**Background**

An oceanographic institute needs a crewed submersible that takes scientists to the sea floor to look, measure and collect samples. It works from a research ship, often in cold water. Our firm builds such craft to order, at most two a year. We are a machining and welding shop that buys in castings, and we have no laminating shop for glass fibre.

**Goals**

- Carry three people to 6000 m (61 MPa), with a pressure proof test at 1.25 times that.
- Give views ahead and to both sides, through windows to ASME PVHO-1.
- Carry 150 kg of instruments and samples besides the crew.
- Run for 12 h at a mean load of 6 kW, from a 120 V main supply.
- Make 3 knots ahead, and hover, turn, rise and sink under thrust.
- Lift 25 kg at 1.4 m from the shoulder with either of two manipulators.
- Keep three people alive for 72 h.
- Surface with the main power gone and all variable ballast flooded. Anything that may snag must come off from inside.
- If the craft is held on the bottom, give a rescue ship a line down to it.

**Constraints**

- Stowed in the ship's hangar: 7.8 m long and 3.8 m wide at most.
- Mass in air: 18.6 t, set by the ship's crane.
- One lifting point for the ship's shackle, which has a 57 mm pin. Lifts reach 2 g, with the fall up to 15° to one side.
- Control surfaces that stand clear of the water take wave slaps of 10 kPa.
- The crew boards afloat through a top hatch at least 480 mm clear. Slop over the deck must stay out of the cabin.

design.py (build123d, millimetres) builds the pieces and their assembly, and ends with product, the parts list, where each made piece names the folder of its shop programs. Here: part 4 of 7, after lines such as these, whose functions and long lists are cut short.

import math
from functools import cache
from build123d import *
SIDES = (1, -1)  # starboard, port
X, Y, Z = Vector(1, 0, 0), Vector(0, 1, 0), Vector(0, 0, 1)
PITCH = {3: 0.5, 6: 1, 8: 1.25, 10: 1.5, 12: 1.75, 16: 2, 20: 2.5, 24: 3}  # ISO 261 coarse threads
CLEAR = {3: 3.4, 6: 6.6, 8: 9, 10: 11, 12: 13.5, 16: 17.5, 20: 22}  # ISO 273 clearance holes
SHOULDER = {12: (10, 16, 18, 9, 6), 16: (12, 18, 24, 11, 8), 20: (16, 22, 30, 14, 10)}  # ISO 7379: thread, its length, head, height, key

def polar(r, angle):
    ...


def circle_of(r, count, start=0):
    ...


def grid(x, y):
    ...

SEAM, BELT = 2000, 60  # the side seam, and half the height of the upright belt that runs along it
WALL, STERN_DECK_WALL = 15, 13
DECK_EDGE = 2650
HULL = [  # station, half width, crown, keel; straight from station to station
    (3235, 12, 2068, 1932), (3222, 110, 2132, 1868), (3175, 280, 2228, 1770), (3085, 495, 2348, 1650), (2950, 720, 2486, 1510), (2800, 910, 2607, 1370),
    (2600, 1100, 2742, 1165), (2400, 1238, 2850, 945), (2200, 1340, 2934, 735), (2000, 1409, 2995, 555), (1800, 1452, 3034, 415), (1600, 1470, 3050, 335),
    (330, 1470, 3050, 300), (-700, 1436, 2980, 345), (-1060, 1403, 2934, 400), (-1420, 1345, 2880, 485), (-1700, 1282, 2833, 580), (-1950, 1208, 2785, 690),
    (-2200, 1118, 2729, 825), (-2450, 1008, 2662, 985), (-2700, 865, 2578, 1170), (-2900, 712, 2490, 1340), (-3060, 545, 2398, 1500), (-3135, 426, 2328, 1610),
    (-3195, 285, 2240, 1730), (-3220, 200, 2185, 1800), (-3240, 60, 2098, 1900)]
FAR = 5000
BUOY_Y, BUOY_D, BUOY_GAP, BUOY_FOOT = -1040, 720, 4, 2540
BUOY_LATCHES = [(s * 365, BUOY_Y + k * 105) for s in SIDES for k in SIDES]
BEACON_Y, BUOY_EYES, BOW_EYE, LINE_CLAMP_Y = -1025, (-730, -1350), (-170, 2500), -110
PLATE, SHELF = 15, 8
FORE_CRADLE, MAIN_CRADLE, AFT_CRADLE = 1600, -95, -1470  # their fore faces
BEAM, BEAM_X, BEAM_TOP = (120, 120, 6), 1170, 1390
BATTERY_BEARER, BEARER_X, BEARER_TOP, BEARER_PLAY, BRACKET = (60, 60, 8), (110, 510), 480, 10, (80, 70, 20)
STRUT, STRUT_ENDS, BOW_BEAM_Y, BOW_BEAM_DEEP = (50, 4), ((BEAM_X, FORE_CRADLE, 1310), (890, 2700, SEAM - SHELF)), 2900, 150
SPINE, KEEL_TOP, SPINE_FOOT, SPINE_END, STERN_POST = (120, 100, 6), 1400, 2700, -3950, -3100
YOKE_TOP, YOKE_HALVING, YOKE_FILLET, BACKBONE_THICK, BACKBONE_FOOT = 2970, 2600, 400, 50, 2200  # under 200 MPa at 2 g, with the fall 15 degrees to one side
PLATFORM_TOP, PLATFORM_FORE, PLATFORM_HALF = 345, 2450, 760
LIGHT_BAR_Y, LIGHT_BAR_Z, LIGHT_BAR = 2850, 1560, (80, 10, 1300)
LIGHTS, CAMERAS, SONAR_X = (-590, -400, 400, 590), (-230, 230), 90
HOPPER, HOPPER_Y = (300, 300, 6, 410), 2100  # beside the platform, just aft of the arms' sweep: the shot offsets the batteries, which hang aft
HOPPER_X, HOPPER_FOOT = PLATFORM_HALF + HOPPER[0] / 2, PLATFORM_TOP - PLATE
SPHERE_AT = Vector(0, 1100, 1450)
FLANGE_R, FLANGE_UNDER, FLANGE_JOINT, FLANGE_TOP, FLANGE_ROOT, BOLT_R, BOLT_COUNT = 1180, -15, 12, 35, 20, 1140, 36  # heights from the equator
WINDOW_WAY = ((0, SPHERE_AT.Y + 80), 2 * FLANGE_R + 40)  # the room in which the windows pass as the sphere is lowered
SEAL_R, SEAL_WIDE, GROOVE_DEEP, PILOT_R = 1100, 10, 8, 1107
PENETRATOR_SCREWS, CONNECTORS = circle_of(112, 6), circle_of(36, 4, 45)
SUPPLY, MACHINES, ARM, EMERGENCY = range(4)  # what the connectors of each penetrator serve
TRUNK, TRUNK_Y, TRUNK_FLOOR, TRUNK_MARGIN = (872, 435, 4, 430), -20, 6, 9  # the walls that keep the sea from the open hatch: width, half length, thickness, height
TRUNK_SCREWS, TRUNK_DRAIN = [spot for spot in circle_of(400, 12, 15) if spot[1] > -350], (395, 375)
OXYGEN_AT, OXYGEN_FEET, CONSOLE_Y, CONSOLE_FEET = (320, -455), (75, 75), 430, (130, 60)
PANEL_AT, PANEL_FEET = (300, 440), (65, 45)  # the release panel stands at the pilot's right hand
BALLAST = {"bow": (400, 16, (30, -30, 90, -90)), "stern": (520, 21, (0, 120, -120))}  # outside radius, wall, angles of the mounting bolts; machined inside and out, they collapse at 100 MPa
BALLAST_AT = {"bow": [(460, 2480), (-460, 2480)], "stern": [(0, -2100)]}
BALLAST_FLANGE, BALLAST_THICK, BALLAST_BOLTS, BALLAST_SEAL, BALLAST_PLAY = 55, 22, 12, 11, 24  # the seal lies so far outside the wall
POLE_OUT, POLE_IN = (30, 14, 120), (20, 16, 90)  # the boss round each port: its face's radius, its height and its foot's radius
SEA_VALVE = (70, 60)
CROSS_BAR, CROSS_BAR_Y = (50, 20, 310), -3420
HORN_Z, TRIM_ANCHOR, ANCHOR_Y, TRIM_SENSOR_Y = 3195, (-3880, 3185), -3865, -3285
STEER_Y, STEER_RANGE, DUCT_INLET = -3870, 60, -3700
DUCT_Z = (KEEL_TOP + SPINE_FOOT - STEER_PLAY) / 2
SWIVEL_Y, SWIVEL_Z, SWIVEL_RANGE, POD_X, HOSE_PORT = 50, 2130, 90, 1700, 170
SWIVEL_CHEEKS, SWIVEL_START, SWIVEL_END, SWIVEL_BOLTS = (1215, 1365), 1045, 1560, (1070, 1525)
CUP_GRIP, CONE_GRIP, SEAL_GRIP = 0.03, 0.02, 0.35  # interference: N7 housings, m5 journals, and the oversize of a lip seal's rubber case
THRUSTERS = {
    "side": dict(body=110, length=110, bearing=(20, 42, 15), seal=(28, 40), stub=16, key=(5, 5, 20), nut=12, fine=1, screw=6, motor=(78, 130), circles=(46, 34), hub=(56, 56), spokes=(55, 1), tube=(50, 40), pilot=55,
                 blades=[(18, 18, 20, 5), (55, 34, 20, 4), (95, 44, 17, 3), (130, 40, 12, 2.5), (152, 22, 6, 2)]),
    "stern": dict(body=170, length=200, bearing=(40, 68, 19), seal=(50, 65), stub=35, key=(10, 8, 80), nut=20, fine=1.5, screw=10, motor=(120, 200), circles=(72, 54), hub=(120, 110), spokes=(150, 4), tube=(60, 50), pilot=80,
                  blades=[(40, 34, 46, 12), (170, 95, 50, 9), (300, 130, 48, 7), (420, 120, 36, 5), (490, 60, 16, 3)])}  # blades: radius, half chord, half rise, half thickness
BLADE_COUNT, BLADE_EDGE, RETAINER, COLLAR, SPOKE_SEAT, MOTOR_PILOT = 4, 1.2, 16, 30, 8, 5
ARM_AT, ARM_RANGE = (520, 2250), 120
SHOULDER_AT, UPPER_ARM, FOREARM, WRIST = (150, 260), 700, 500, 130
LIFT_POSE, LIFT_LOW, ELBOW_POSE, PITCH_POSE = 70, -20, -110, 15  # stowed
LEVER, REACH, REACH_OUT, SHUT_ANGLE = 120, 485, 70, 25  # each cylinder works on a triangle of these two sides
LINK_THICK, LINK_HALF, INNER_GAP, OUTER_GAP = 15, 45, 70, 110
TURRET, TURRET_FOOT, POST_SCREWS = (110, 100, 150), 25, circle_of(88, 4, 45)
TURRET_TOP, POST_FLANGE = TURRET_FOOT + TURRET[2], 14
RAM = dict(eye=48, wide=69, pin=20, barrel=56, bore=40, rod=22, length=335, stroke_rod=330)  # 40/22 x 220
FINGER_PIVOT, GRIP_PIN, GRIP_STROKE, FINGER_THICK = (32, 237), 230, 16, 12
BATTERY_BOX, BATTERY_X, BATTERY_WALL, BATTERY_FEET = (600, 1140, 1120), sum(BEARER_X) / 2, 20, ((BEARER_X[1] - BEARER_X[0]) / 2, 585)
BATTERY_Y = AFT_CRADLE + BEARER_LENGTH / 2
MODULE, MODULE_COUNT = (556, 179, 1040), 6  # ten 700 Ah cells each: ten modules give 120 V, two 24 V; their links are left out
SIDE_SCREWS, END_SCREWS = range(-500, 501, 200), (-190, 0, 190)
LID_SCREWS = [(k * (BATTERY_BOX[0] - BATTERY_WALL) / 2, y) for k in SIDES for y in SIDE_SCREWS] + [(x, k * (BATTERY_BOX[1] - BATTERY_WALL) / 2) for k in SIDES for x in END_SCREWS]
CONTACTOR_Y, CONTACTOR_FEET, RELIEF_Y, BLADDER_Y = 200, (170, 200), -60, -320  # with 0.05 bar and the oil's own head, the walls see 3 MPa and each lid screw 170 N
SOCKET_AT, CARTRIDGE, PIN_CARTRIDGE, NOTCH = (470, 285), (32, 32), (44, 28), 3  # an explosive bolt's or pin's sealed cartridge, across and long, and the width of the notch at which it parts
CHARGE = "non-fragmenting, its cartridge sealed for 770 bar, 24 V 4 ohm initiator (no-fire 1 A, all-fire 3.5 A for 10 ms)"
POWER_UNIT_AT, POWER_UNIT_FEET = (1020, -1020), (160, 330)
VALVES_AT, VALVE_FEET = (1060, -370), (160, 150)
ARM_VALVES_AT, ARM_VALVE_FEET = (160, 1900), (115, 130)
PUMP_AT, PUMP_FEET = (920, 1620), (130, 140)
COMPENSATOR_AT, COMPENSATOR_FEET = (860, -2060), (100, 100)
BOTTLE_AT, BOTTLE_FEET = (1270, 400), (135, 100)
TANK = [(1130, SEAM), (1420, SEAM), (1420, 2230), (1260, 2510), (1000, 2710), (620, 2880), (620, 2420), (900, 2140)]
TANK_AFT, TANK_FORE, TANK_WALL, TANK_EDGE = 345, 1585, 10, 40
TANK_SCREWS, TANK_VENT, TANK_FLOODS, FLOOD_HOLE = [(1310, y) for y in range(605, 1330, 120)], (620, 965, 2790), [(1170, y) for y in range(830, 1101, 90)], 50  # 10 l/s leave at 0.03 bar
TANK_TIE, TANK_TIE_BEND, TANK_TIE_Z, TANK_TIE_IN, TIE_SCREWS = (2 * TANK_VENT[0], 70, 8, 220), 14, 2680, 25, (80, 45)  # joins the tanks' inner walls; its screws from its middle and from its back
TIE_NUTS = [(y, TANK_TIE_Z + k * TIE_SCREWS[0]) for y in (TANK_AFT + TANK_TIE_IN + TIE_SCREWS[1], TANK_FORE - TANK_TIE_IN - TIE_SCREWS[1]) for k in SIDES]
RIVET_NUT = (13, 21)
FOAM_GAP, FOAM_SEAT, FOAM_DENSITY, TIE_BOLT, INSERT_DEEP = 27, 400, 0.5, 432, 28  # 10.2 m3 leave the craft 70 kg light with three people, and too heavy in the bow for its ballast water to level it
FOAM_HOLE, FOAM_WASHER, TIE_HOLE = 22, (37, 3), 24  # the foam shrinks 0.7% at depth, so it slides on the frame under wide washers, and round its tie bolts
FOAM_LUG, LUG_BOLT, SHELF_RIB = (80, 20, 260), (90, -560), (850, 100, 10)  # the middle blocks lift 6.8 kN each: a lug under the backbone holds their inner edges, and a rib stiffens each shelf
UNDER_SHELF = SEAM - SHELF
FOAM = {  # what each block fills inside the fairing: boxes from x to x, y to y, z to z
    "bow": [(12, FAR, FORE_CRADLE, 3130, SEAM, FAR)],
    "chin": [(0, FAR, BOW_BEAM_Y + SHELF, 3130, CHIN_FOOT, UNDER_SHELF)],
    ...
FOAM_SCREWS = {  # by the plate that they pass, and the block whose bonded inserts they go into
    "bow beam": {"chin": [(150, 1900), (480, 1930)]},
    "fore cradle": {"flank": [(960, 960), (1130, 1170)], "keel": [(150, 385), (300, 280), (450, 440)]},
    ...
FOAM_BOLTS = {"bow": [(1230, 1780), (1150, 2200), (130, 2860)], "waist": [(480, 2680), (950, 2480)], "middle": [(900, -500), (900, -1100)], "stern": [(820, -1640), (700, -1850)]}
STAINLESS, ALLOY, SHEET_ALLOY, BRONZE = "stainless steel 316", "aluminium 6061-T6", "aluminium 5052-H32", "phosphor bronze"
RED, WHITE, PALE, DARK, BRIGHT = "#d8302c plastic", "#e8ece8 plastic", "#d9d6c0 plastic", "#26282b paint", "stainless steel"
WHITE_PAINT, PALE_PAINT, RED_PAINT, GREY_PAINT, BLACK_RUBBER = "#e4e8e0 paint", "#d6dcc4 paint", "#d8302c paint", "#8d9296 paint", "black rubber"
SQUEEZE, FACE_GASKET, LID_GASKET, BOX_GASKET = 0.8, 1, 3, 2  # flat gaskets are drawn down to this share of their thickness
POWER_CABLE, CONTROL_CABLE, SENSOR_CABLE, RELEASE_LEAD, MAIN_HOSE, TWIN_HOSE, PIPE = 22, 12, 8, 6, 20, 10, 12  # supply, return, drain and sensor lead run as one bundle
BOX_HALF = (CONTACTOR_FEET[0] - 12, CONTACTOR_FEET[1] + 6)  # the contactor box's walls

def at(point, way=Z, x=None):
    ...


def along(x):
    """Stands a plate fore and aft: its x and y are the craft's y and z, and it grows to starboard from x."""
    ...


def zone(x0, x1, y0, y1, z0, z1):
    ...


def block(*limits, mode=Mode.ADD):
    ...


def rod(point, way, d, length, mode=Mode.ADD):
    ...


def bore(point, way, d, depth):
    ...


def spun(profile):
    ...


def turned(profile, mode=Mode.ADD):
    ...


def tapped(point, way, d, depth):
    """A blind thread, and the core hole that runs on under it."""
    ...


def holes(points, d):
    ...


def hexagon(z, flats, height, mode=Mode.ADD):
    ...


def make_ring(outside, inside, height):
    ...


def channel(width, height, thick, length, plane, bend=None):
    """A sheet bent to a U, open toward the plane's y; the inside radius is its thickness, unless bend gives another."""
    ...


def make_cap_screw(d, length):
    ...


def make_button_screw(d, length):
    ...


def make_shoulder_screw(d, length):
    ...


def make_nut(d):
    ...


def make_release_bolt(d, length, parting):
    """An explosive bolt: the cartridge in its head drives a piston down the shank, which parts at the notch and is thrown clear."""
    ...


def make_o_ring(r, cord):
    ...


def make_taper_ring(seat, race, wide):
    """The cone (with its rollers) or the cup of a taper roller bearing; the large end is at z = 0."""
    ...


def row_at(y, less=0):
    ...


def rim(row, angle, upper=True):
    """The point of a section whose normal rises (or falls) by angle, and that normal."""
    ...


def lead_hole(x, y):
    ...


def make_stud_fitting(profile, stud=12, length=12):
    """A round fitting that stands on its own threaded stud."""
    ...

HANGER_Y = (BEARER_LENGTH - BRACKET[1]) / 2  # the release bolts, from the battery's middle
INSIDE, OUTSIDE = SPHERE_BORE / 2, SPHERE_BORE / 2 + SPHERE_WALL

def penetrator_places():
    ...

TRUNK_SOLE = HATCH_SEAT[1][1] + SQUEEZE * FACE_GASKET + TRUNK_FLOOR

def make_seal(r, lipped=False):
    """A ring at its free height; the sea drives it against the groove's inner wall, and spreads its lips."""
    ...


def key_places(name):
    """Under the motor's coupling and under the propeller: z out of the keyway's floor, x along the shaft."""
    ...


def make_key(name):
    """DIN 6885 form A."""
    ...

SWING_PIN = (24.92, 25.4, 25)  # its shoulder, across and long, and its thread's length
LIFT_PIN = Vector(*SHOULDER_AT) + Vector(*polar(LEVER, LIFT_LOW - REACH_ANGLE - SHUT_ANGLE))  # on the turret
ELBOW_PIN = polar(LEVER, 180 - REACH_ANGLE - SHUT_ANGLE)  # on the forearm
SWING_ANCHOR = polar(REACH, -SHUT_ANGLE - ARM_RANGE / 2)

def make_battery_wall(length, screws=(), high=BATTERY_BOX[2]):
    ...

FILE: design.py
def make_battery_side():
    return make_battery_wall(BATTERY_BOX[1], SIDE_SCREWS)


def make_battery_end():
    return make_battery_wall(BATTERY_BOX[0] - 2 * BATTERY_WALL, END_SCREWS)


def make_battery_web():
    """Ties the two sides together at their middle."""
    return make_battery_wall(BATTERY_BOX[0] - 2 * BATTERY_WALL, high=MODULE[2])


def make_battery_gasket():
    with BuildPart() as gasket:
        with BuildSketch():
            Rectangle(*BATTERY_BOX[:2])
            RectangleRounded(BATTERY_BOX[0] - 44, BATTERY_BOX[1] - 44, 5, mode=Mode.SUBTRACT)
            holes(LID_SCREWS, CLEAR[8])
        extrude(amount=LID_GASKET)
    return gasket.part


def make_contactor_gasket():
    with BuildPart() as gasket:
        with BuildSketch():
            RectangleRounded(*(2 * half + 18 for half in CONTACTOR_FEET), 5)
            holes(grid(*CONTACTOR_FEET), CLEAR[6])
            holes([(0, 0)], 80)
        extrude(amount=BOX_GASKET)
    return gasket.part


LID_THREADS = [(x, middle + y) for middle in (CONTACTOR_Y, BLADDER_Y) for x, y in grid(*CONTACTOR_FEET)]


def make_battery_lid():
    with BuildPart() as plate:
        with BuildSketch():
            RectangleRounded(BATTERY_BOX[0] + 10, BATTERY_BOX[1] + 10, 10)
            holes(LID_SCREWS, CLEAR[8])
            holes([(0, CONTACTOR_Y), (0, BLADDER_Y)], 80)
            holes([(0, RELIEF_Y)], 12)
        extrude(amount=BATTERY_WALL)
        for spot in LID_THREADS:
            tapped((*spot, BATTERY_WALL), -Z, 6, 14)
    return plate.part


def make_module():
    wide, length, high = MODULE
    with BuildPart() as module:
        block(-wide / 2, wide / 2, -length / 2, length / 2, 0, high)
        for k in range(10):
            block((k - 4.8) * wide / 10, (k - 4.2) * wide / 10, -60, 60, high, high + 25)
    return module.part


def make_relief_valve():
    return make_stud_fitting([(22, 0), (22, 40), (35, 45), (35, 80), (0, 80)], length=18)


# ---------------------------------------------------------------- bought machinery, each on its foot


def foot(feet, d=10):
    """A base plate as thick as its screws are wide."""
    x, y = feet
    block(-x - 1.5 * d, x + 1.5 * d, -y - 1.5 * d, y + 1.5 * d, 0, d)
    for spot in grid(x, y):
        bore((*spot, 0), Z, CLEAR[d], d)


def make_boxed_unit(feet, high, d=10):
    x, y = feet[0] - 2 * d, feet[1] + d
    with BuildPart() as unit:
        foot(feet, d)
        block(-x, x, -y, y, d, high - 2 * d)
        block(-x - d / 2, x + d / 2, -y - d / 2, y + d / 2, high - 2 * d, high)
    return unit.part


def make_power_unit():
    with BuildPart() as unit:
        foot(POWER_UNIT_FEET)
        block(-80, 80, -280, 150, 10, 90)
        add(at((0, -400, 190), Y) * spun([(0, 0), (120, 0), (145, 20), (145, 50), (135, 50), (135, 480), (145, 480), (145, 510), (80, 560), (0, 560)]))
        block(-85, 85, 160, 380, 110, 280)
    return unit.part


def make_water_pump():
    with BuildPart() as unit:
        foot(PUMP_FEET)
        block(-95, 95, -120, 120, 10, 170)
        for y in (-75, 0, 75):
            rod((0, y, 170), Z, 64, 90)
    return unit.part


def make_canister(feet, d, high, screw):
    with BuildPart() as unit:
        foot(feet, screw)
        turned([(0, screw), (d / 2, screw), (d / 2, high - 70), (0.3 * d, high - 35), (18, high - 30), (18, high), (0, high)])
    return unit.part


def make_air_bottle():
    with BuildPart() as unit:
        foot(BOTTLE_FEET, 8)
        block(-70, 70, -BOTTLE_FEET[1], BOTTLE_FEET[1], 8, 80)
        add(at((0, -380, 165), Y) * spun([(0, 0), (20, 0), (20, 60), (70, 85), (110, 160), (110, 1380), (80, 1440), (0, 1470)]))
    return unit.part


def make_console():
    with BuildPart() as unit:
        foot(CONSOLE_FEET, 6)
        block(-110, 110, -60, 70, 6, 190)
        for x in (-65, 65):
            rod((x, 0, 190), Z, 28, 85)
        add(Pos(0, 0, 190) * spun([(0, 0), (11, 0), (11, 18), (20, 18), (20, 30), (0, 32)]))
    return unit.part


def make_release_panel():
    """Twelve switches stand between its guard bars."""
    with BuildPart() as unit:
        add(make_boxed_unit(PANEL_FEET, 110, 6))
        for y in (-45, 0, 45):
            block(-52, 52, y - 2, y + 2, 110, 132)
        for k in range(6):
            for y in (-22, 22):
                rod((17 * (k - 2.5), y, 110), Z, 6, 16)
    return unit.part


def make_shot():
    with BuildPart() as charge:
        with BuildSketch():
            RectangleRounded(HOPPER[0] - 2 * HOPPER[2] - 1, HOPPER[1] - 2 * HOPPER[2] - 1, HOPPER[2] + 1)
        extrude(amount=HOPPER[3] - 10)
    return charge.part


def make_shot_magnet():
    with BuildPart() as unit:
        foot((60, 60))
        rod((0, 0, 10), Z, 130, 70)
        bore((0, 0, 0), Z, 50, 80)
    return unit.part


def make_anode():
    with BuildPart() as anode:
        block(-130, 130, -20, 20, 0, 10)
        with BuildSketch():
            SlotOverall(180, 80)
        extrude(amount=35)
        for x in (-110, 110):
            bore((x, 0, 0), Z, CLEAR[10], 10)
    return anode.part


def make_bow_instrument(d, length, tilt):
    """A lamp, camera or sonar head on a stem that hangs from z = 0."""
    with BuildPart() as unit:
        rod((0, 0, 0), -Z, 30, 40 + d / 2)
        add(Pos(0, 0, -40 - d / 2) * Rot(-90 - tilt, 0, 0) * spun([(0, -0.4 * length), (0.36 * d, -0.4 * length), (0.36 * d, 0.3 * length), (d / 2, 0.4 * length), (d / 2, 0.6 * length), (0.42 * d, 0.6 * length), (0.42 * d, 0.56 * length), (0, 0.56 * length)]))
        bore((0, 0, 0), -Z, 10, 18)
    return unit.part


# ---------------------------------------------------------------- main ballast tanks and foam


def tank_body(less=0):
    section = Wire.make_polygon([(x, TANK_AFT + less, z) for x, z in TANK])
    with BuildPart() as body:
        add(Solid.extrude(Face(section.offset_2d(-less, Kind.INTERSECTION) if less else section), Y * (TANK_FORE - TANK_AFT - 2 * less)))
        fillet(body.edges(), TANK_EDGE - less)
    return body.part


def make_tank():
    with BuildPart() as tank:
        add(tank_body())
        add(tank_body(TANK_WALL), mode=Mode.SUBTRACT)
        for spot in TANK_SCREWS:
            bore((*spot, SEAM), Z, RIVET_NUT[0], TANK_WALL)
        for spot in TIE_NUTS:
            bore((TANK_VENT[0], *spot), X, RIVET_NUT[0], TANK_WALL)
        for spot in TANK_FLOODS:
            bore((*spot, SEAM), Z, FLOOD_HOLE, TANK_WALL + 10)
        bore(TANK_VENT, X, 24, TANK_WALL)
    return tank.part


def make_tank_tie():
    wide, _, thick, _ = TANK_TIE
    with BuildPart() as tie:
        add(channel(*TANK_TIE, Plane.XZ, TANK_TIE_BEND))
        for x, y in grid(wide / 2, TIE_SCREWS[0]):
            bore((x, y, TIE_SCREWS[1]), (-x, 0, 0), CLEAR[10], thick)
    return tie.part


def make_vent_valve():
    return make_stud_fitting([(30, 0), (30, 50), (22, 50), (22, 90), (0, 90)], 24, 14)


def hollow(centre, rows):
    """A faceted dome that clears a sphere: (z, radius) rows."""
    return Solid.make_loft([Wire.make_polygon([(centre[0] + x, centre[1] + y, z) for x, y in circle_of(r, 16, 5)]) for z, r in rows], ruled=True)


def ballast_room(name):
    """Clears the upper half of a ballast sphere, its flange's screws and its relief valve."""
    r = BALLAST[name][0] + 12
    return Pos(*BALLAST_AT[name][0], SEAM + BALLAST_THICK) * Rot(0, 0, 180) * spun([
        (0, -40), (r + BALLAST_FLANGE - 8, -40), (r + BALLAST_FLANGE - 8, 40), (r, 45), *(polar(r, angle) for angle in range(15, 76, 10)), (45, r + 15), (45, r + 45), (0, r + 45)])


def foam_envelope(aft, fore):
    """The starboard half of the room inside the fairing and its strap."""
    sections = []
    for y in (fore, *(row[0] for row in HULL if aft < row[0] < fore), aft):
        slope = max(abs(a - b) for step in SIDES for a, b in zip(row_at(y)[1:], row_at(y + step)[1:]))
        row, angles = row_at(y, FOAM_GAP * math.hypot(1, slope)), range(0, 91, 9)
        sections.append(Wire.make_polygon([rim(row, angle, False)[0] for angle in angles[::-1]] + [rim(row, angle)[0] for angle in angles]))
    return Solid.make_loft(sections, ruled=True)


def foam_inserts(name):
    """(mouth, way in, plate's thickness) of the starboard half's M12 inserts."""
    middle = sum(FOAM[name][0][2:4]) / 2
    inserts = [(Vector(*spot, top - thick), -Z, thick) for plate, top, thick in (("machine shelf", BEAM_TOP, 10), ("platform", PLATFORM_TOP, PLATE)) for spot in FOAM_SCREWS[plate].get(name, ())]
    for plate, y, thick in (("bow beam", BOW_BEAM_Y + SHELF, SHELF), ("fore cradle", FORE_CRADLE, PLATE), ("main cradle", MAIN_CRADLE, PLATE), ("aft cradle", AFT_CRADLE, PLATE)):
        inserts += [(Vector(x, y - thick * (middle < y), z), Y if middle > y else -Y, thick) for x, z in FOAM_SCREWS[plate].get(name, ())]
    return inserts + [(Vector(*spot, UNDER_SHELF), -Z, SHELF) for spot in FOAM_BOLTS["bow"][:2] if name == "cheek"]


def tie_hole(x, y, z):
    bore((x, y, z), Z, TIE_HOLE, FOAM_SEAT)
    bore((x, y, z + FOAM_SEAT), Z, 80, 600)


def make_foam(name, side):
    """Side 0 is a block that spans the centre line."""
    boxes = FOAM[name]
    with BuildPart() as foam:
        add([zone(*box) for box in boxes])
        if name not in ("cradle", "keel", "platform"):
            add(foam_envelope(min(box[2] for box in boxes) - 5, max(box[3] for box in boxes) + 5), mode=Mode.INTERSECT)
        if name == "bow":
            skirt = Solid.make_cylinder(FLANGE_R + 5, SEAM - 1690, Plane((0, SPHERE_AT.Y, 1690))) & zone(boxes[0][0], FAR, FORE_CRADLE + PLATE, FAR, 0, FAR)
            add(skirt - Solid.make_cylinder(BALLAST["bow"][0] + BALLAST_FLANGE + 10, SEAM, Plane((*BALLAST_AT["bow"][0], 0))))  # reaches down through the shelf
            add(hollow((0, SPHERE_AT.Y), [(1680, 1110), (1850, 1055), (1990, 985), (2120, 900), (2250, 785), (2360, 655), (2450, 545), (2530, 495)]), mode=Mode.SUBTRACT)
            if side < 0:
                bore((-BOW_EYE[0], BOW_EYE[1] - 20, DECK_EDGE + 50), Z, 120, 200)  # for the bow eye's nut
        if name == "middle":
            bore((0, BUOY_Y, BUOY_FOOT - 10), Z, BUOY_D + 10, 600)
            for spot in BUOY_LATCHES[:2]:
                bore((*tuple(lead_hole(*spot).position)[:2], SEAM), Z, 30, 1000)
            (x, y), (rib, high, thick) = LUG_BOLT, SHELF_RIB
            block(0, FOAM_LUG[2] / 2 + 8, y - FOAM_LUG[0] / 2 - 8, y + FOAM_LUG[0] / 2 + 8, 0, BACKBONE_FOOT, mode=Mode.SUBTRACT)
            block(rib - thick, rib + thick, -FAR, FAR, SEAM, SEAM + high + 5, mode=Mode.SUBTRACT)
            tie_hole(x, y, BACKBONE_FOOT)
        if name == "tail":
            add(hollow(BALLAST_AT["stern"][0], [(1470, 120), (1560, 330), (1700, 470), (1950, 560)]), mode=Mode.SUBTRACT)
        if name in BALLAST:
            add(ballast_room(name), mode=Mode.SUBTRACT)
        if name in ("flank", "cradle", "keel"):
            add(Solid.make_sphere(OUTSIDE + 20, Plane(SPHERE_AT)), mode=Mode.SUBTRACT)
        if name == "cheek":
            bore((0, SPHERE_AT.Y, 0), Z, 2 * FLANGE_R + 60, SEAM)
            bore((*WINDOW_WAY[0], 1450), Z, WINDOW_WAY[1], SEAM)
            foot, head = (Vector(end) + X * 40 for end in STRUT_ENDS)
            add(Solid.extrude(Face(Wire.make_polygon([foot - Z * 45, head - Z * 45, head + Z * 115, foot + Z * 115])), X * -500), mode=Mode.SUBTRACT)  # clears the strut
            add(hollow(BALLAST_AT["bow"][0], [(1600, 120), (1750, 330), (1880, 410), (1955, 465), (2000, 465)]), mode=Mode.SUBTRACT)
            add(Solid.extrude(Face(Wire.make_polygon([(x, y, 1455) for x, y in ((790, 1600), (1225, 1600), (1225, 1790), (790, 2290))])), Z * 220), mode=Mode.SUBTRACT)  # cable way
        for a, b in FOAM_BOLTS.get(name, ()):
            if name == "waist":
                bore((a, MAIN_CRADLE, b), Y, TIE_HOLE, TIE_BOLT)
            else:
                tie_hole(a, b, SEAM)
        for mouth, way, _ in foam_inserts(name):
            bore(mouth, way, 12, INSERT_DEEP)
        if side < 1:
            mirror(about=Plane.YZ, mode=Mode.REPLACE if side else Mode.ADD)
    return foam.part


def make_foam_screw(length):
    """Its captive washer stands on z = 0."""
    d, thick = FOAM_WASHER
    with BuildPart() as screw:
        add(Pos(0, 0, thick) * make_cap_screw(12, length))
        rod((0, 0, 0), Z, d, thick)
    return screw.part


def make_tie_bolt():
    with BuildPart() as bolt:
        turned([(0, -TIE_BOLT), (6, -TIE_BOLT), (6, 0), (28, 0), (28, 4), (0, 4)])
        hexagon(4, 18, 10)
    return bolt.part


# ---------------------------------------------------------------- where the pieces stand

# Screws are A4-80 and go in with thread lock; those in plastics, foam inserts and sheet are drawn up to a third of the usual torque
HERE, OVER, TURNED = Location(), Rot(0, 180, 0), Rot(0, 0, 180)
HAND = {1: "starboard", -1: "port"}
SPHERE, FACE_GAP = Pos(SPHERE_AT), SQUEEZE * FACE_GASKET


def each(place, spots, z=0, turn=HERE):
    return [place * Pos(*spot, z) * turn for spot in spots]


def on_each(places, spots, z=0, turn=HERE):
    return [spot for place in places for spot in each(place, spots, z, turn)]


def lifted(places, z, turn=HERE):
    return on_each(places, [(0, 0)], z, turn)


def beside(x, y, z, turn=HERE):
    return [Pos(side * x, y, z) * turn for side in SIDES]


def facing_out(x, y, z):
    """On both sides, z pointing outboard and y up."""
    return [at((side * x, y, z), side * X, side * Y) for side in SIDES]


def pair_of_plates(place, gap, thick=LINK_THICK):
    return [place * along(gap / 2), place * along(-gap / 2 - thick)]


def from_both_sides(place, width, spots):
    """Screw heads on both faces of a pair of plates; spots are (y, z)."""
    return [place * at((side * width / 2, *spot), side * X) for side in SIDES for spot in spots]


def thruster_places(name):
    """z points aft from the housing's fore face."""
    seat = THRUSTERS[name]["spokes"][0]
    return [at((0, STEER_Y + seat, DUCT_Z), -Y, X)] if name == "stern" else [at((side * POD_X, SWIVEL_Y + seat, SWIVEL_Z), -Y, side * X) for side in SIDES]


def spoke_place(name, housing, angle):
    return housing * at((0, 0, THRUSTERS[name]["spokes"][0]), (*polar(1, angle), 0), Z if name == "stern" else Y)


def cross_bolts(name, places, z, side=1):
    """The heads (or, on the other side, the nuts) of the bolts through a thruster's tube."""
    return [place * at((side * THRUSTERS[name]["tube"][0] / 2, 0, z), side * X) for place in places]


def ballast_places(name):
    return [Pos(*centre, SEAM + BALLAST_THICK) * Rot(0, 0, 90) for centre in BALLAST_AT[name]]


def ballast_halves(name):
    return [place * turn for turn in (Rot(180, 0, 0), HERE) for place in ballast_places(name)]


def arm_links(side):
    """Each link's own axes, from the post out."""
    turret = Pos(side * ARM_AT[0], ARM_AT[1], PLATFORM_TOP)
    upper = turret * Pos(0, *SHOULDER_AT) * Rot(LIFT_POSE, 0, 0)
    fore = upper * Pos(0, UPPER_ARM, 0) * Rot(ELBOW_POSE, 0, 0)
    wrist = fore * Pos(0, FOREARM, 0) * Rot(PITCH_POSE, 0, 0)
    return {"turret": turret, "upper arm": upper, "forearm": fore, "wrist": wrist, **dict.fromkeys(("hand", "palm", "grip piston"), wrist * Pos(0, WRIST, 0))}


ARMS = {side: arm_links(side) for side in SIDES}


def on_arms(link, places, body=None):
    """(body, place) on both arms; places is given the link's axes and the side."""
    return [(body or f"{HAND[side]} {link}", place) for side in SIDES for place in places(ARMS[side][link], side)]


def point(place, *spot):
    return (place * Pos(*spot)).position


def cylinders():
    """By joint: the body and the point of the barrel's pin, those of the rod's pin, and the pins' axis."""
    low, high = KEEL_TOP - SPINE[1] - 60, TURRET_TOP + 55
    anchor = polar(REACH, SHUT_ANGLE + STEER_RANGE)
    rams = {"steering": ("hull", Vector(anchor[0], STEER_Y + anchor[1], low), "duct", Vector(LEVER, STEER_Y, low), -Z),
            "wing trim": ("hull", Vector(0, *TRIM_ANCHOR), "wing", Vector(0, CROSS_BAR_Y, HORN_Z), X)}
    for side, hand in HAND.items():
        turret, upper, fore = (ARMS[side][link] for link in ("turret", "upper arm", "forearm"))
        rams[f"{hand} swing"] = ("hull", point(turret, side * SWING_ANCHOR[0], SWING_ANCHOR[1], high), f"{hand} turret", point(turret, side * LEVER, 0, high), Z)
        rams[f"{hand} lift"] = (f"{hand} turret", point(turret, 0, LIFT_PIN.X, LIFT_PIN.Y), f"{hand} upper arm", point(upper, 0, REACH, -REACH_OUT), X)
        rams[f"{hand} elbow"] = (f"{hand} upper arm", point(upper, 0, UPPER_ARM - REACH, REACH_OUT), f"{hand} forearm", point(fore, 0, *ELBOW_PIN), X)
    return rams


CYLINDERS = cylinders()
SLEWING_CYLINDERS = [name for name in CYLINDERS if name.endswith(("steering", "swing"))]
ARM_CYLINDERS = [name for name in CYLINDERS if name.endswith(("lift", "elbow"))]


def barrels(names):
    return [(f"{name} barrel", at(CYLINDERS[name][1], CYLINDERS[name][4], CYLINDERS[name][3] - CYLINDERS[name][1])) for name in names]

def piston_rods(names):
    return [(f"{name} rod", at(CYLINDERS[name][3], CYLINDERS[name][4], CYLINDERS[name][1] - CYLINDERS[name][3])) for name in names]


def eye_pins(names, out, ends=(0, 2)):
    """A pin's head (or, with out below 0, its nut) at the cylinders' eyes."""
    return [(ram[end], at(ram[end + 1] + ram[4] * out, ram[4] * math.copysign(1, out))) for ram in map(CYLINDERS.get, names) for end in ends]


def finger_places(palm):
    """Two fingers, and one that closes between them."""
    x, y = FINGER_PIVOT
    return [palm * Pos(x, y, FINGER_THICK / 2 + 1), palm * Pos(x, y, -1.5 * FINGER_THICK - 1), palm * Pos(-x, y, FINGER_THICK / 2) * OVER]


# ---------------------------------------------------------------- the list of pieces

PIECES, COPIES = {}, {}
SHARED = {  # a standard part that has several uses stands once on the parts list
    "Cradle screw": ("Tail screw", "Cradle screw", "Platform screw"), "Frame screw": ("Tank screw", "Tie screw", "Pump screw", "Arm valve screw", "Anode screw", "Light bar screw"),
    "Arm screw": ("Cheek screw", "Upper arm screw", "Forearm screw"), "Wrist screw": ("Pitch screw", "Pitch foot screw", "Yaw foot screw", "Hand screw"), "Arm pin nut": ("Long pin nut", "Short pin nut"),
    "Cabin screw": ("Case screw", "Cabin screw"), "Pod screw": ("Side motor screw", "Side cover screw"), "Deck screw": ("Deck screw", "Coaming screw"), "Wide washer": ("Floor washer", "Battery washer", "Bearer washer")}


def fit(name, piece, places, entry):
    """Lists a piece and its copies; a place may come with the body that it moves with."""
    places = [place if isinstance(place, tuple) else ("hull", place) for place in places]
    shapes = [place * piece for _, place in places]
    listed = next((part for part, uses in SHARED.items() if name in uses), name)
    first = 1 + sum(len(COPIES.get(use, ())) for use in SHARED.get(listed, ()))
    PIECES[listed] = entry
    COPIES[name] = [dict(name=f"{listed}-{k}", body=body, place=place, shape=shape) for k, ((body, place), shape) in enumerate(zip(places, shapes), first)]
    return shapes


def made(name, piece, places, material=STAINLESS, finish=BRIGHT, same_as=None):
    return fit(name, piece, places, {"folder": (same_as or name).lower().replace(" ", "_"), "material": material, "finish": finish})


def bought(name, piece, places, what, finish=BRIGHT, **more):
    return fit(name, piece, places, {"bought": what, "finish": finish, **more})


def screws(name, d, length, places):
    return bought(name, make_cap_screw(d, length), places, f"ISO4762 M{d}x{length}")


def button_screws(name, d, length, places):
    return bought(name, make_button_screw(d, length), places, f"ISO7380 M{d}x{length}")


def nuts(name, d, places):
    return bought(name, make_nut(d), places, f"ISO7040 M{d}")


def o_rings(name, r, cord, places):
    return bought(name, make_o_ring(r, cord), places, f"O-ring {2 * r - cord:.0f} x {cord}, NBR 90", BLACK_RUBBER, material="rubber NBR")


def thread(d, start, way, depth, male=False, pitch=None):
    return {"male": male, "d": d, "pitch": pitch or PITCH[d], "from": list(Vector(start)), "to": list(Vector(start) + way * depth)}


def stud(d, length, z=0):
    return [thread(d, (0, 0, z), -Z, length, True)]


def shoulder_screws(name, d, length, places):
    return bought(name, make_shoulder_screw(d, length), places, f"shoulder screw {d} x {length}, 17-4 PH stainless, ends to ISO 7379", material=STAINLESS, threads=stud(*SHOULDER[d][:2], -length))


def release_bolts(name, d, length, parting, places):
    threaded = min(20, length - parting - NOTCH / 2)
    return bought(name, make_release_bolt(d, length, parting), places, f"explosive bolt M{d} x {length}, {CHARGE}", material=STAINLESS, threads=stud(d, threaded, threaded - length))


def seals(name, r, places, lipped=False):
    kind, r = ("U-lip face seal, 0.5 N/mm,", r) if lipped else ("rectangular seal", r + 0.5)
    return bought(name, make_seal(r, lipped), places, f"{kind} {2 * (r - 7):g} x {SEAL_WIDE - 1} x {SEAL_WIDE}, NBR", BLACK_RUBBER, material="rubber NBR")


def strips(name, piece, places):
    return bought(name, piece, places, "self-adhesive non-slip deck tape, cut to length", "#1b1d21 rubber", material="rubber")


def inserts_of(block_name, side):
    return [(Vector(k * mouth.X, mouth.Y, mouth.Z), way, thick) for k in ([side] if side else SIDES) for mouth, way, thick in foam_inserts(block_name)]


def foam(name, block_name, side):
    piece, threads = make_foam(block_name, side), [thread(12, mouth, way, INSERT_DEEP) for mouth, way, _ in inserts_of(block_name, side)]
    return bought(name, piece, [HERE], "syntactic foam block for 6000 m, milled to shape", "#d9c98f plastic", grams=round(piece.volume * FOAM_DENSITY / 1000, -3), **({"threads": threads} if threads else {}))


def foam_seats(block_name, which=slice(None), out=0):
    """Where the heads of a block's screws stand: on the plate, or so far out from the block."""
    return [at(Vector(side * mouth.X, mouth.Y, mouth.Z) - way * (out or thick), -way) for side in SIDES for mouth, way, thick in foam_inserts(block_name)[which]]


def foam_screws(name, length, places):
    return bought(name, make_foam_screw(length), places, f"cap screw M12 x {length} with captive washer {FOAM_WASHER[0]}, A4", material=STAINLESS, threads=stud(12, length - FOAM_WASHER[1]))


def moving(body, places):
    return [(body, place) for place in places]


def by_side(body, places):
    """The first half of the places moves with the starboard body, the rest with the port one."""
    return [(f"{HAND[1 if 2 * k < len(places) else -1]} {body}", place) for k, place in enumerate(places)]


def thruster_parts(name, turning, places):
    """(body, place) in each thruster of this size; places is given the housing's axes."""
    spots = [place for housing in thruster_places(name) for place in places(housing * Rot(0, 0, 45 if turning else 0))]
    return moving("stern propeller" if turning else "duct", spots) if name == "stern" else by_side("propeller" if turning else "pod", spots)


def stacked(name, turning, *heights):
    return thruster_parts(name, turning, lambda housing: [housing * Pos(0, 0, z) for z in heights])


def bearing_rings(name, size, inner):
    t = THRUSTERS[size]
    d, outer, wide = t["bearing"]
    race = (d + outer) / 2
    places = thruster_parts(size, inner, lambda housing: [housing, housing * Pos(0, 0, t["length"] - 5) * OVER])
    return bought(name, make_taper_ring(d, race - 0.1, wide) if inner else make_taper_ring(outer, race, wide), places, f"taper roller bearing 320{d // 5:02} X, {d} x {outer} x {wide}", "steel", material="bearing steel 100Cr6")


def shaft_nuts(name, size, outside, thick):
    t = THRUSTERS[size]
    d = t["bearing"][0]
    return bought(name, make_ring(outside, d, thick), stacked(size, True, -thick), f"self-locking shaft nut M{d}x{t['fine']}", "steel", material="steel C45", threads=[thread(d, (0, 0, 0), Z, thick, pitch=t["fine"])])


def shaft_seals(name, size):
    t = THRUSTERS[size]
    land, seat = t["seal"]
    return bought(name, make_ring(seat + SEAL_GRIP, land, 8), stacked(size, False, t["length"] + FACE_GAP + RETAINER - 8), f"lip seal DIN 3760 AS {land} x {seat} x 8", BLACK_RUBBER, material="rubber FKM")


def keys(name, size):
    places = thruster_parts(size, True, lambda housing: [housing * place for place in key_places(size)])
    return bought(name, make_key(size), places, "parallel key DIN 6885 A {} x {} x {}".format(*THRUSTERS[size]["key"]), material=STAINLESS)


def hub_end(size):
    t = THRUSTERS[size]
    return t["length"] + COLLAR + t["hub"][1]


def thruster_screws(size, aft):
    t = THRUSTERS[size]
    z, turn = (t["length"] + FACE_GAP + RETAINER, HERE) if aft else (-FACE_GAP - MOTOR_PILOT - 13, OVER)
    return thruster_parts(size, False, lambda housing: each(housing, circle_of(t["circles"][aft], 4, 45), z, turn))


# ---------------------------------------------------------------- joins and steps


def names(name, which=slice(None)):
    return [copy["name"] for copy in COPIES[name][which]]


def of_side(name, side):
    half = len(COPIES[name]) // 2
    return slice(None) if not side else slice(0, half) if side > 0 else slice(half, None)


def nth(k, count=1):
    return slice(k * count, (k + 1) * count)


def one(name, body):
    return next(copy["name"] for copy in COPIES[name] if copy["body"] == body)


def joined(kind, name, *others, gap=0.6):
    """A join wherever a copy of the piece meets a copy of one of the others on the same body."""
    def box(copy):
        if "box" not in copy:
            copy["box"] = copy["shape"].bounding_box(optimal=False)
        return copy["box"]

    def meet(a, b):
        near = all(low <= high + gap for p, q in ((a, b), (b, a)) for low, high in zip(box(p).min, box(q).max))
        return near and a["body"] == b["body"] and (len(COPIES[name]) == 1 == len(others) or a["shape"].distance_to(b["shape"]) <= gap)

    return [[a["name"], b["name"], kind] for a in COPIES[name] for other in others for b in COPIES[other] if (other != name or a["name"] < b["name"]) and meet(a, b)]


def rounded(vector):
    return [round(value, 5) + 0 for value in Vector(vector)]


def put(name, travel=150, way=None, side=0, which=None, own=Z, together=(), singly=False):
    """Steps that bring a piece's copies in from way, or along their own axis; those that come the same way share a step."""
    steps = {}
    for k, copy in list(enumerate(COPIES[name]))[which or of_side(name, side)]:
        heading = rounded(way or point(copy["place"], *own) - copy["place"].position)
        step = steps.setdefault(k if singly or together else tuple(heading), {"put": [], "from": heading, "travel": travel})
        step["put"] += [copy["name"], *(COPIES[other][k]["name"] for other in together)]
    return list(steps.values())


def put_outboard(name, travel=1500):
    return [step for side in SIDES for step in put(name, travel, side * X, side)]


def put_by_path(name, *moves, side=0):
    """The moves lead from the copy's place outward; on the port side they are mirrored."""
    return [{"put": [copy], "path": [[x * (side or 1), y, z] for x, y, z in moves]} for copy in names(name, of_side(name, side))]


def lowered(travel):
    return {"from": [0, 0, 1], "travel": travel}


def group(name, steps, **way):
    return [{"group": name, "steps": steps}, {"put": [f"@{name}"], **way}]


def thruster_steps(size, side=0):
    kind = size.capitalize()
    half = of_side(f"{kind} bearing cup", side).indices(len(COPIES[f"{kind} bearing cup"]))[0]
    fore, aft = slice(half, half + 1), slice(half + 1, half + 2)
    return [*put(f"{kind} bearing cup", 60, Y, which=fore, together=[f"{kind} bearing cone"]), *put(f"{kind} bearing cup", 60, -Y, which=aft, together=[f"{kind} bearing cone"]),
            *put(f"{kind} shaft", 320, -Y, side), *put(f"{kind} shaft nut", 100, Y, side), *put(f"{kind} key", 40, side=side, singly=True),
            *put(f"{kind} gasket", 120, Y, which=fore), *put(f"{kind} gasket", 200, -Y, which=aft), *put(f"{kind} motor", 120, Y, side, together=[f"{kind} motor rotor"]), *put(f"{kind} motor screw", 200, side=side),
            *put(f"{kind} seal cover", 200, -Y, side), *put(f"{kind} shaft seal", 200, -Y, side), *put(f"{kind} cover screw", 200, side=side),
            *put(f"{kind} propeller", 200, -Y, side), *put(f"{kind} propeller washer", 60, -Y, side), *put(f"{kind} propeller nut", 60, -Y, side)]


def hinge(name, on, moves, place, axis, limits=None, **more):
    return {"name": name, "type": "hinge", "on": on, "moves": moves, "at": rounded(place), "axis": rounded(axis), **({"range": list(limits)} if limits else {}), **more}


def slide(name, on, moves, place, axis, limits):
    return {**hinge(name, on, moves, place, axis, limits), "type": "slide"}


def drive(joint, fixed, turning, rated, peak, speed, **more):
    return {"joint": joint, "by": [fixed, turning], "rated": rated, "peak": peak, "speed": speed, **more}


# ---------------------------------------------------------------- cables and hoses


def run(d, points, side=1, finish=BLACK_RUBBER):
    """A cable along straight runs, bent round each corner; a point that doesn't lie on the hull comes with its body."""
    stations = [(p[0], Vector(p[1])) if isinstance(next(iter(p)), str) else ("hull", p if isinstance(p, Vector) else Vector(side * p[0], p[1], p[2])) for p in points]
    legs = [b[1] - a[1] for a, b in zip(stations, stations[1:])]
    ways = [leg.normalized() for leg in legs]
    through = [(*stations[0], ways[0])]
    for k, (body, corner) in enumerate(stations[1:-1]):
        room = min(legs[k].length * (0.9 if k == 0 else 0.48), legs[k + 1].length * (0.9 if k == len(legs) - 2 else 0.48))
        cut = min(max(5 * d * math.tan(math.radians(ways[k].get_angle(ways[k + 1]) / 2)), 2 * d), room)
        through += [(body, corner - ways[k] * cut, ways[k]), (body, corner + ways[k + 1] * cut, ways[k + 1])]
    through.append((*stations[-1], ways[-1]))
    return {"d": d, "finish": finish, "through": [[body, [round(value, 1) for value in spot], rounded(way)] for body, spot, way in through]}


def plug(side, k, inside=False):
    """The end of a hull connector, and a point in line with it."""
    place = SPHERE * penetrator_places()[side < 0] * Pos(*CONNECTORS[k], 15)
    return [point(place, 0, 0, z) for z in ((-110, -190) if inside else (70, 150))]


def chain(points, r, d=RELEASE_LEAD):
    """Short leads from one round case to the next."""
    return [run(d, [a + (b - a).normalized() * r, b - (b - a).normalized() * r]) for a, b in zip(points, points[1:])]


def under_sphere(k):
    """From a penetrator down beside the keel foam, and through the fore cradle to the platform."""
    return [(690 + k, 70, 1560), (690 + k, 70, 1060), (620 + k, 300, 800), (600 + k, 500, 470 - k / 2), (600 + k, 1700, 470 - k / 2)]


def to_vent_valve(k):
    return [(590 + k, 200, 2120), (520 + k, 420, 2330), (555 + k, 800, 2600), (555 + k, TANK_VENT[1], 2600), (555 + k, TANK_VENT[1], TANK_VENT[2] - 22)]


def release_leads(side):
    """All that the release panel works; each lead starts at this side's emergency connector."""
    hand, case = HAND[side], CARTRIDGE[0] / 2
    low, under_platform = BEARER_TOP - BATTERY_BEARER[1] - CARTRIDGE[1] / 2, PLATFORM_TOP - PLATE - CARTRIDGE[1] / 2
    hangers = [Vector(side * x, BATTERY_Y + k * HANGER_Y, low) for x, k in zip(BEARER_X[::-1] + BEARER_X, (1, 1, -1, -1))]
    posts = [Vector(side * (ARM_AT[0] - x), ARM_AT[1] - y, under_platform) for x, y in POST_SCREWS]
    forward = lambda k: [(720 + k, 50, 1800), *under_sphere(k)]
    pin = CYLINDERS[f"{hand} swing"][1] + Z * (SWING_PIN[1] + PIN_CARTRIDGE[1]) / 2
    bolt_z, on_pod = SWIVEL_Z + THRUSTERS["side"]["tube"][0] / 2 + CARTRIDGE[1] / 2, lambda x, y, z: (f"{hand} pod", (side * x, SWIVEL_Y + y, z))
    port, magnet = (SWIVEL_Y + HOSE_PORT, SWIVEL_Z + 14), HOPPER_FOOT - 45
    pump = SPHERE_AT + Vector(TRUNK_DRAIN[0] + 40, TRUNK_DRAIN[1], TRUNK_SOLE - TRUNK_FLOOR - 60)
    ways = [
        [(590, -20, 1800), (570, MAIN_CRADLE - PLATE - 9, 1650), (570, MAIN_CRADLE - PLATE - 9, 520), (570, hangers[0].Y, low), hangers[0] + X * side * case],
        [*forward(5), (450, 1740, 400), (310, 1850, 400), (310, posts[0].Y, 400), (310, posts[0].Y, under_platform), posts[0] - X * side * case],
        [*forward(-2), pin + Vector(side * 90, -40, -60), pin + X * side * 80, pin + X * side * PIN_CARTRIDGE[0] / 2],
        [*forward(-9), (800, 1730, 420), (HOPPER_X, 1780, magnet), (HOPPER_X, HOPPER_Y - 65, magnet)],
        [(800, 120, 2020), (980, *port), (1530, *port), (1540, 300, 2200), on_pod(SWIVEL_BOLTS[1], 90, bolt_z), on_pod(SWIVEL_BOLTS[1], case, bolt_z)],
        to_vent_valve(-12),
        *[[*to_vent_valve(12)[:2], (570, 800, pump.Z), (570, pump.Y, pump.Z), pump],
          [(640, -20, 1860), (640, -200, 1860), (680, -900, 1930), (450, -1400, 1790), (450, -1700, 1620), (380, -1900, 1480), *(sea_valve_at("stern") + Vector(*polar(r, 45)) for r in (160, SEA_VALVE[0] / 2))]] * (side > 0)]
    for k, (x, y) in enumerate(BUOY_LATCHES[:2]):
        top = lead_hole(side * x, y).position
        ways.append([(600, 0, 1930), (560 + 8 * k, -200, 1930), (560 + 8 * k, -860, 1950), Vector(top.X, top.Y, 1950), point(lead_hole(side * x, y), 0, 0, -2 * WALL), top])
    return [run(RELEASE_LEAD, [*plug(side, EMERGENCY), *points], side) for points in ways] + chain(hangers, case) + chain(posts, case)


def sea_valve_at(name, side=1):
    return Vector(*BALLAST_AT[name][side < 0], SEAM + BALLAST_THICK - BALLAST[name][0] - POLE_OUT[1] - SEA_VALVE[1] / 2)


def side_cables(side):
    hand, box_y, box_z = HAND[side], BATTERY_Y + CONTACTOR_Y, BEARER_TOP + 2 * BATTERY_WALL + BATTERY_BOX[2] + SQUEEZE * (LID_GASKET + BOX_GASKET)
    pack = lambda x, y: [(VALVES_AT[0] + x, VALVES_AT[1] + y, BEAM_TOP + 240), (VALVES_AT[0] + x, VALVES_AT[1] + y, 1760 + x / 4)]
    beside_sphere = lambda k: [(1150 + k, 250, 1600 + k), (1150 + k, 1750, 1600 + k), (800, 2150 + k, 1500 + k)]
    aft_of_cradle, sea_valve = [(850, -560, 1900), (620, -900, 1850), (620, -1600, 1780)], sea_valve_at("bow", side)
    bow_end = lambda x, d, length, tilt: [point(Pos(side * x, LIGHT_BAR_Y, LIGHT_BAR_Z - 40 - d / 2) * Rot(-tilt, 0, 0), 0, -0.4 * length - out, 0) for out in (70, 0)]
    ways = [
        (POWER_CABLE, [(BATTERY_X, box_y, BEARER_TOP + BATTERY_WALL + MODULE[2]), (BATTERY_X, box_y, box_z)]),
        (POWER_CABLE, [(BATTERY_X + BOX_HALF[0], box_y - 150, 1790), (760, box_y - 150, 1790), (POWER_UNIT_AT[0], -1100, 1900), (POWER_UNIT_AT[0], -1100, BEAM_TOP + 325)]),
        (MAIN_HOSE, [(POWER_UNIT_AT[0], POWER_UNIT_AT[1] + 380, 1560), (POWER_UNIT_AT[0], VALVES_AT[1] - 160, 1560)]),
        (TWIN_HOSE, [(*COMPENSATOR_AT, SEAM - SHELF - 420), (*COMPENSATOR_AT, 1480), (650, -1750, 1480), (650, -1650, 1720), (650, -1300, 1720), (800, -760, 1720), (800, -760, 1600), (POWER_UNIT_AT[0] - 85, -760, 1600)]),
        (16, [(BATTERY_X - 60, box_y + BOX_HALF[1], 1720), (BATTERY_X - 60, MAIN_CRADLE - PLATE - 9, 1720), (BATTERY_X - 60, MAIN_CRADLE - PLATE - 9, 560), (BATTERY_X, -200, 380), (SOCKET_AT[0], -230, SOCKET_AT[1]), (SOCKET_AT[0], MAIN_CRADLE - PLATE, SOCKET_AT[1])]),
        (CONTROL_CABLE, [(BATTERY_X, box_y + BOX_HALF[1], 1790), (BATTERY_X, -200, 1790), *plug(side, SUPPLY)[::-1]]),
        (CONTROL_CABLE, [*pack(-100, 100), (760, -160, 1730), (740, -20, 1760), *plug(side, MACHINES)[::-1]]),
        (CONTROL_CABLE, [*plug(side, ARM), (700, 50, 1800), *under_sphere(-20), (400, 1700, 450), (ARM_VALVES_AT[0] + 95, 1800, 450)]),
        (MAIN_HOSE, [*pack(20, 0), (1090, -10, 1765), (900, 30, 1720), *under_sphere(20)[:-1], (620, 1880, 450), (ARM_VALVES_AT[0] + 95, 1880, 450)]),
        (SENSOR_CABLE, [*pack(100, 100), (1180, -20, 1785), (1190, 80, 1670), *beside_sphere(55), sea_valve + X * side * 120, sea_valve + X * side * SEA_VALVE[0] / 2]),
        (TWIN_HOSE, [*pack(60, 60), (1120, 0, 1800), (990, 260, 1880), (990, 260, SWIVEL_Z + 66), (SWIVEL_CHEEKS[0] - 62, 260, SWIVEL_Z + 66), (SWIVEL_CHEEKS[0] - 62, SWIVEL_Y + 105, SWIVEL_Z + 66)]),
        (16, [*pack(100, 20), (1130, -30, 1780), (1000, SWIVEL_Y + HOSE_PORT, 1850), (1000, SWIVEL_Y + HOSE_PORT, SWIVEL_Z), (1520, SWIVEL_Y + HOSE_PORT, SWIVEL_Z), (1540, 400, SWIVEL_Z),
              (f"{hand} pod", (side * POD_X, 400, SWIVEL_Z)), (f"{hand} pod", (side * POD_X, SWIVEL_Y + THRUSTERS["side"]["spokes"][0] + THRUSTERS["side"]["motor"][1], SWIVEL_Z))]),
        (16, [*pack(-100, -100), *aft_of_cradle, (700, -1600, PUMP_AT[1]), (PUMP_AT[0] - 95, -1600, PUMP_AT[1])]),
        (16, [(BOTTLE_AT[0], BOTTLE_AT[1] - 380, 1827), (BOTTLE_AT[0], -50, 1827), (930, -50, 1900), (600, 330, 2200), (475, 560, 2560), (475, 560, TANK_VENT[2]), (465, *TANK_VENT[1:]), (TANK_VENT[0] - 90, *TANK_VENT[1:])]),
        (SENSOR_CABLE, [*plug(side, MACHINES), *to_vent_valve(0)]),
        *((CONTROL_CABLE, [(BATTERY_X + BOX_HALF[0], box_y + 100 + k, 1830), (900, box_y + 100 + k, 1830), (1130 + k, -250, 1830), (1130 + k, -20, 1830), (1100 + k, 80, 1650), *beside_sphere(k), (300, 2350, 1470 + k), (330, 2620, 1500), *bow_end(x, 120, 200, 20)]) for k, x in zip((0, 20), LIGHTS[2:])),
        *((SENSOR_CABLE, [*plug(side, SUPPLY), (900, 80, 1800), *beside_sphere(-20), (x + 60, 2400, 1480), *bow_end(x, *size)]) for x, size in ((CAMERAS[1], (100, 260, 25)), (SONAR_X, (110, 220, 0)))[:1 + (side > 0)])]
    pump = lambda z: [(PUMP_AT[0], AFT_CRADLE - PLATE - 260, PUMP_AT[1] + z), (PUMP_AT[0], AFT_CRADLE - PLATE - 340, PUMP_AT[1] + z)]
    pipes = [[*pump(75), (560, -1750, 1800), (560, -1300, 1800), (800, -1000, 1940), (1160, -300, 1940), (1160, -200, 1740), (1160, -20, 1740), (1150, 80, 1640), *beside_sphere(40), sea_valve - Z * 100, sea_valve - Z * SEA_VALVE[1] / 2]]
    if side > 0:
        pipes.append([*pump(-75), (500, -1900, 1450), *(sea_valve_at("stern") + X * x for x in (160, SEA_VALVE[0] / 2))])
    return [run(d, points, side) for d, points in ways] + [run(PIPE if k == 0 else 8, points, side, BRIGHT) for k, points in enumerate(pipes)]


def arm_hoses(side):
    hand = HAND[side]
    on = lambda link, x, y, z, body=None: (f"{hand} {body or link}", point(ARMS[side][link], -side * x, y, z))

    def barrel(name, along_it, out):
        _, anchor, _, eye, _ = CYLINDERS[f"{hand} {name}"]
        return [(f"{hand} {name} barrel", anchor + (eye - anchor).normalized() * along_it - X * side * x) for x in (out, RAM["barrel"] / 2)]

    def trunk(k, stations):
        x, z = 105 + 11 * (k % 3), 11 * (k // 3)
        start = (ARM_VALVES_AT[0] + 70 - 22 * k, ARM_VALVES_AT[1] + 120, PLATFORM_TOP + 150)
        return [start, (*start[:2], start[2] + 90), on("turret", x + 110, 40, 400 + z), on("turret", x, 120, 330 + z), on("upper arm", x, 180, z), on("upper arm", x, 520, z), on("upper arm", x, 800, 60 + z),
                on("forearm", x, 160, z), on("forearm", x, 400, z), on("forearm", x, 500, 130 + z)][:stations]

    ways = [
        [(ARM_VALVES_AT[0] + 95, ARM_VALVES_AT[1] + 60, 450), (340, ARM_VALVES_AT[1] + 60, 450), *barrel("swing", 120, 160)],
        [*trunk(0, 4), *barrel("lift", 200, 170)], [*trunk(1, 5), *barrel("elbow", 250, 150)],
        [*trunk(2, 10), on("wrist", 0, 0, 140), on("wrist", 0, 0, 45)],
        [*trunk(3, 10), on("wrist", 150, WRIST, 0), on("wrist", 45, WRIST, 0)],
        *([*trunk(k, 10), on("wrist", 190, WRIST, z), on("hand", 150, 95, z), on("hand", 38, 95, z)] for k, z in ((4, -20), (5, 20)))]
    return [run(TWIN_HOSE, points, side) for points in ways]
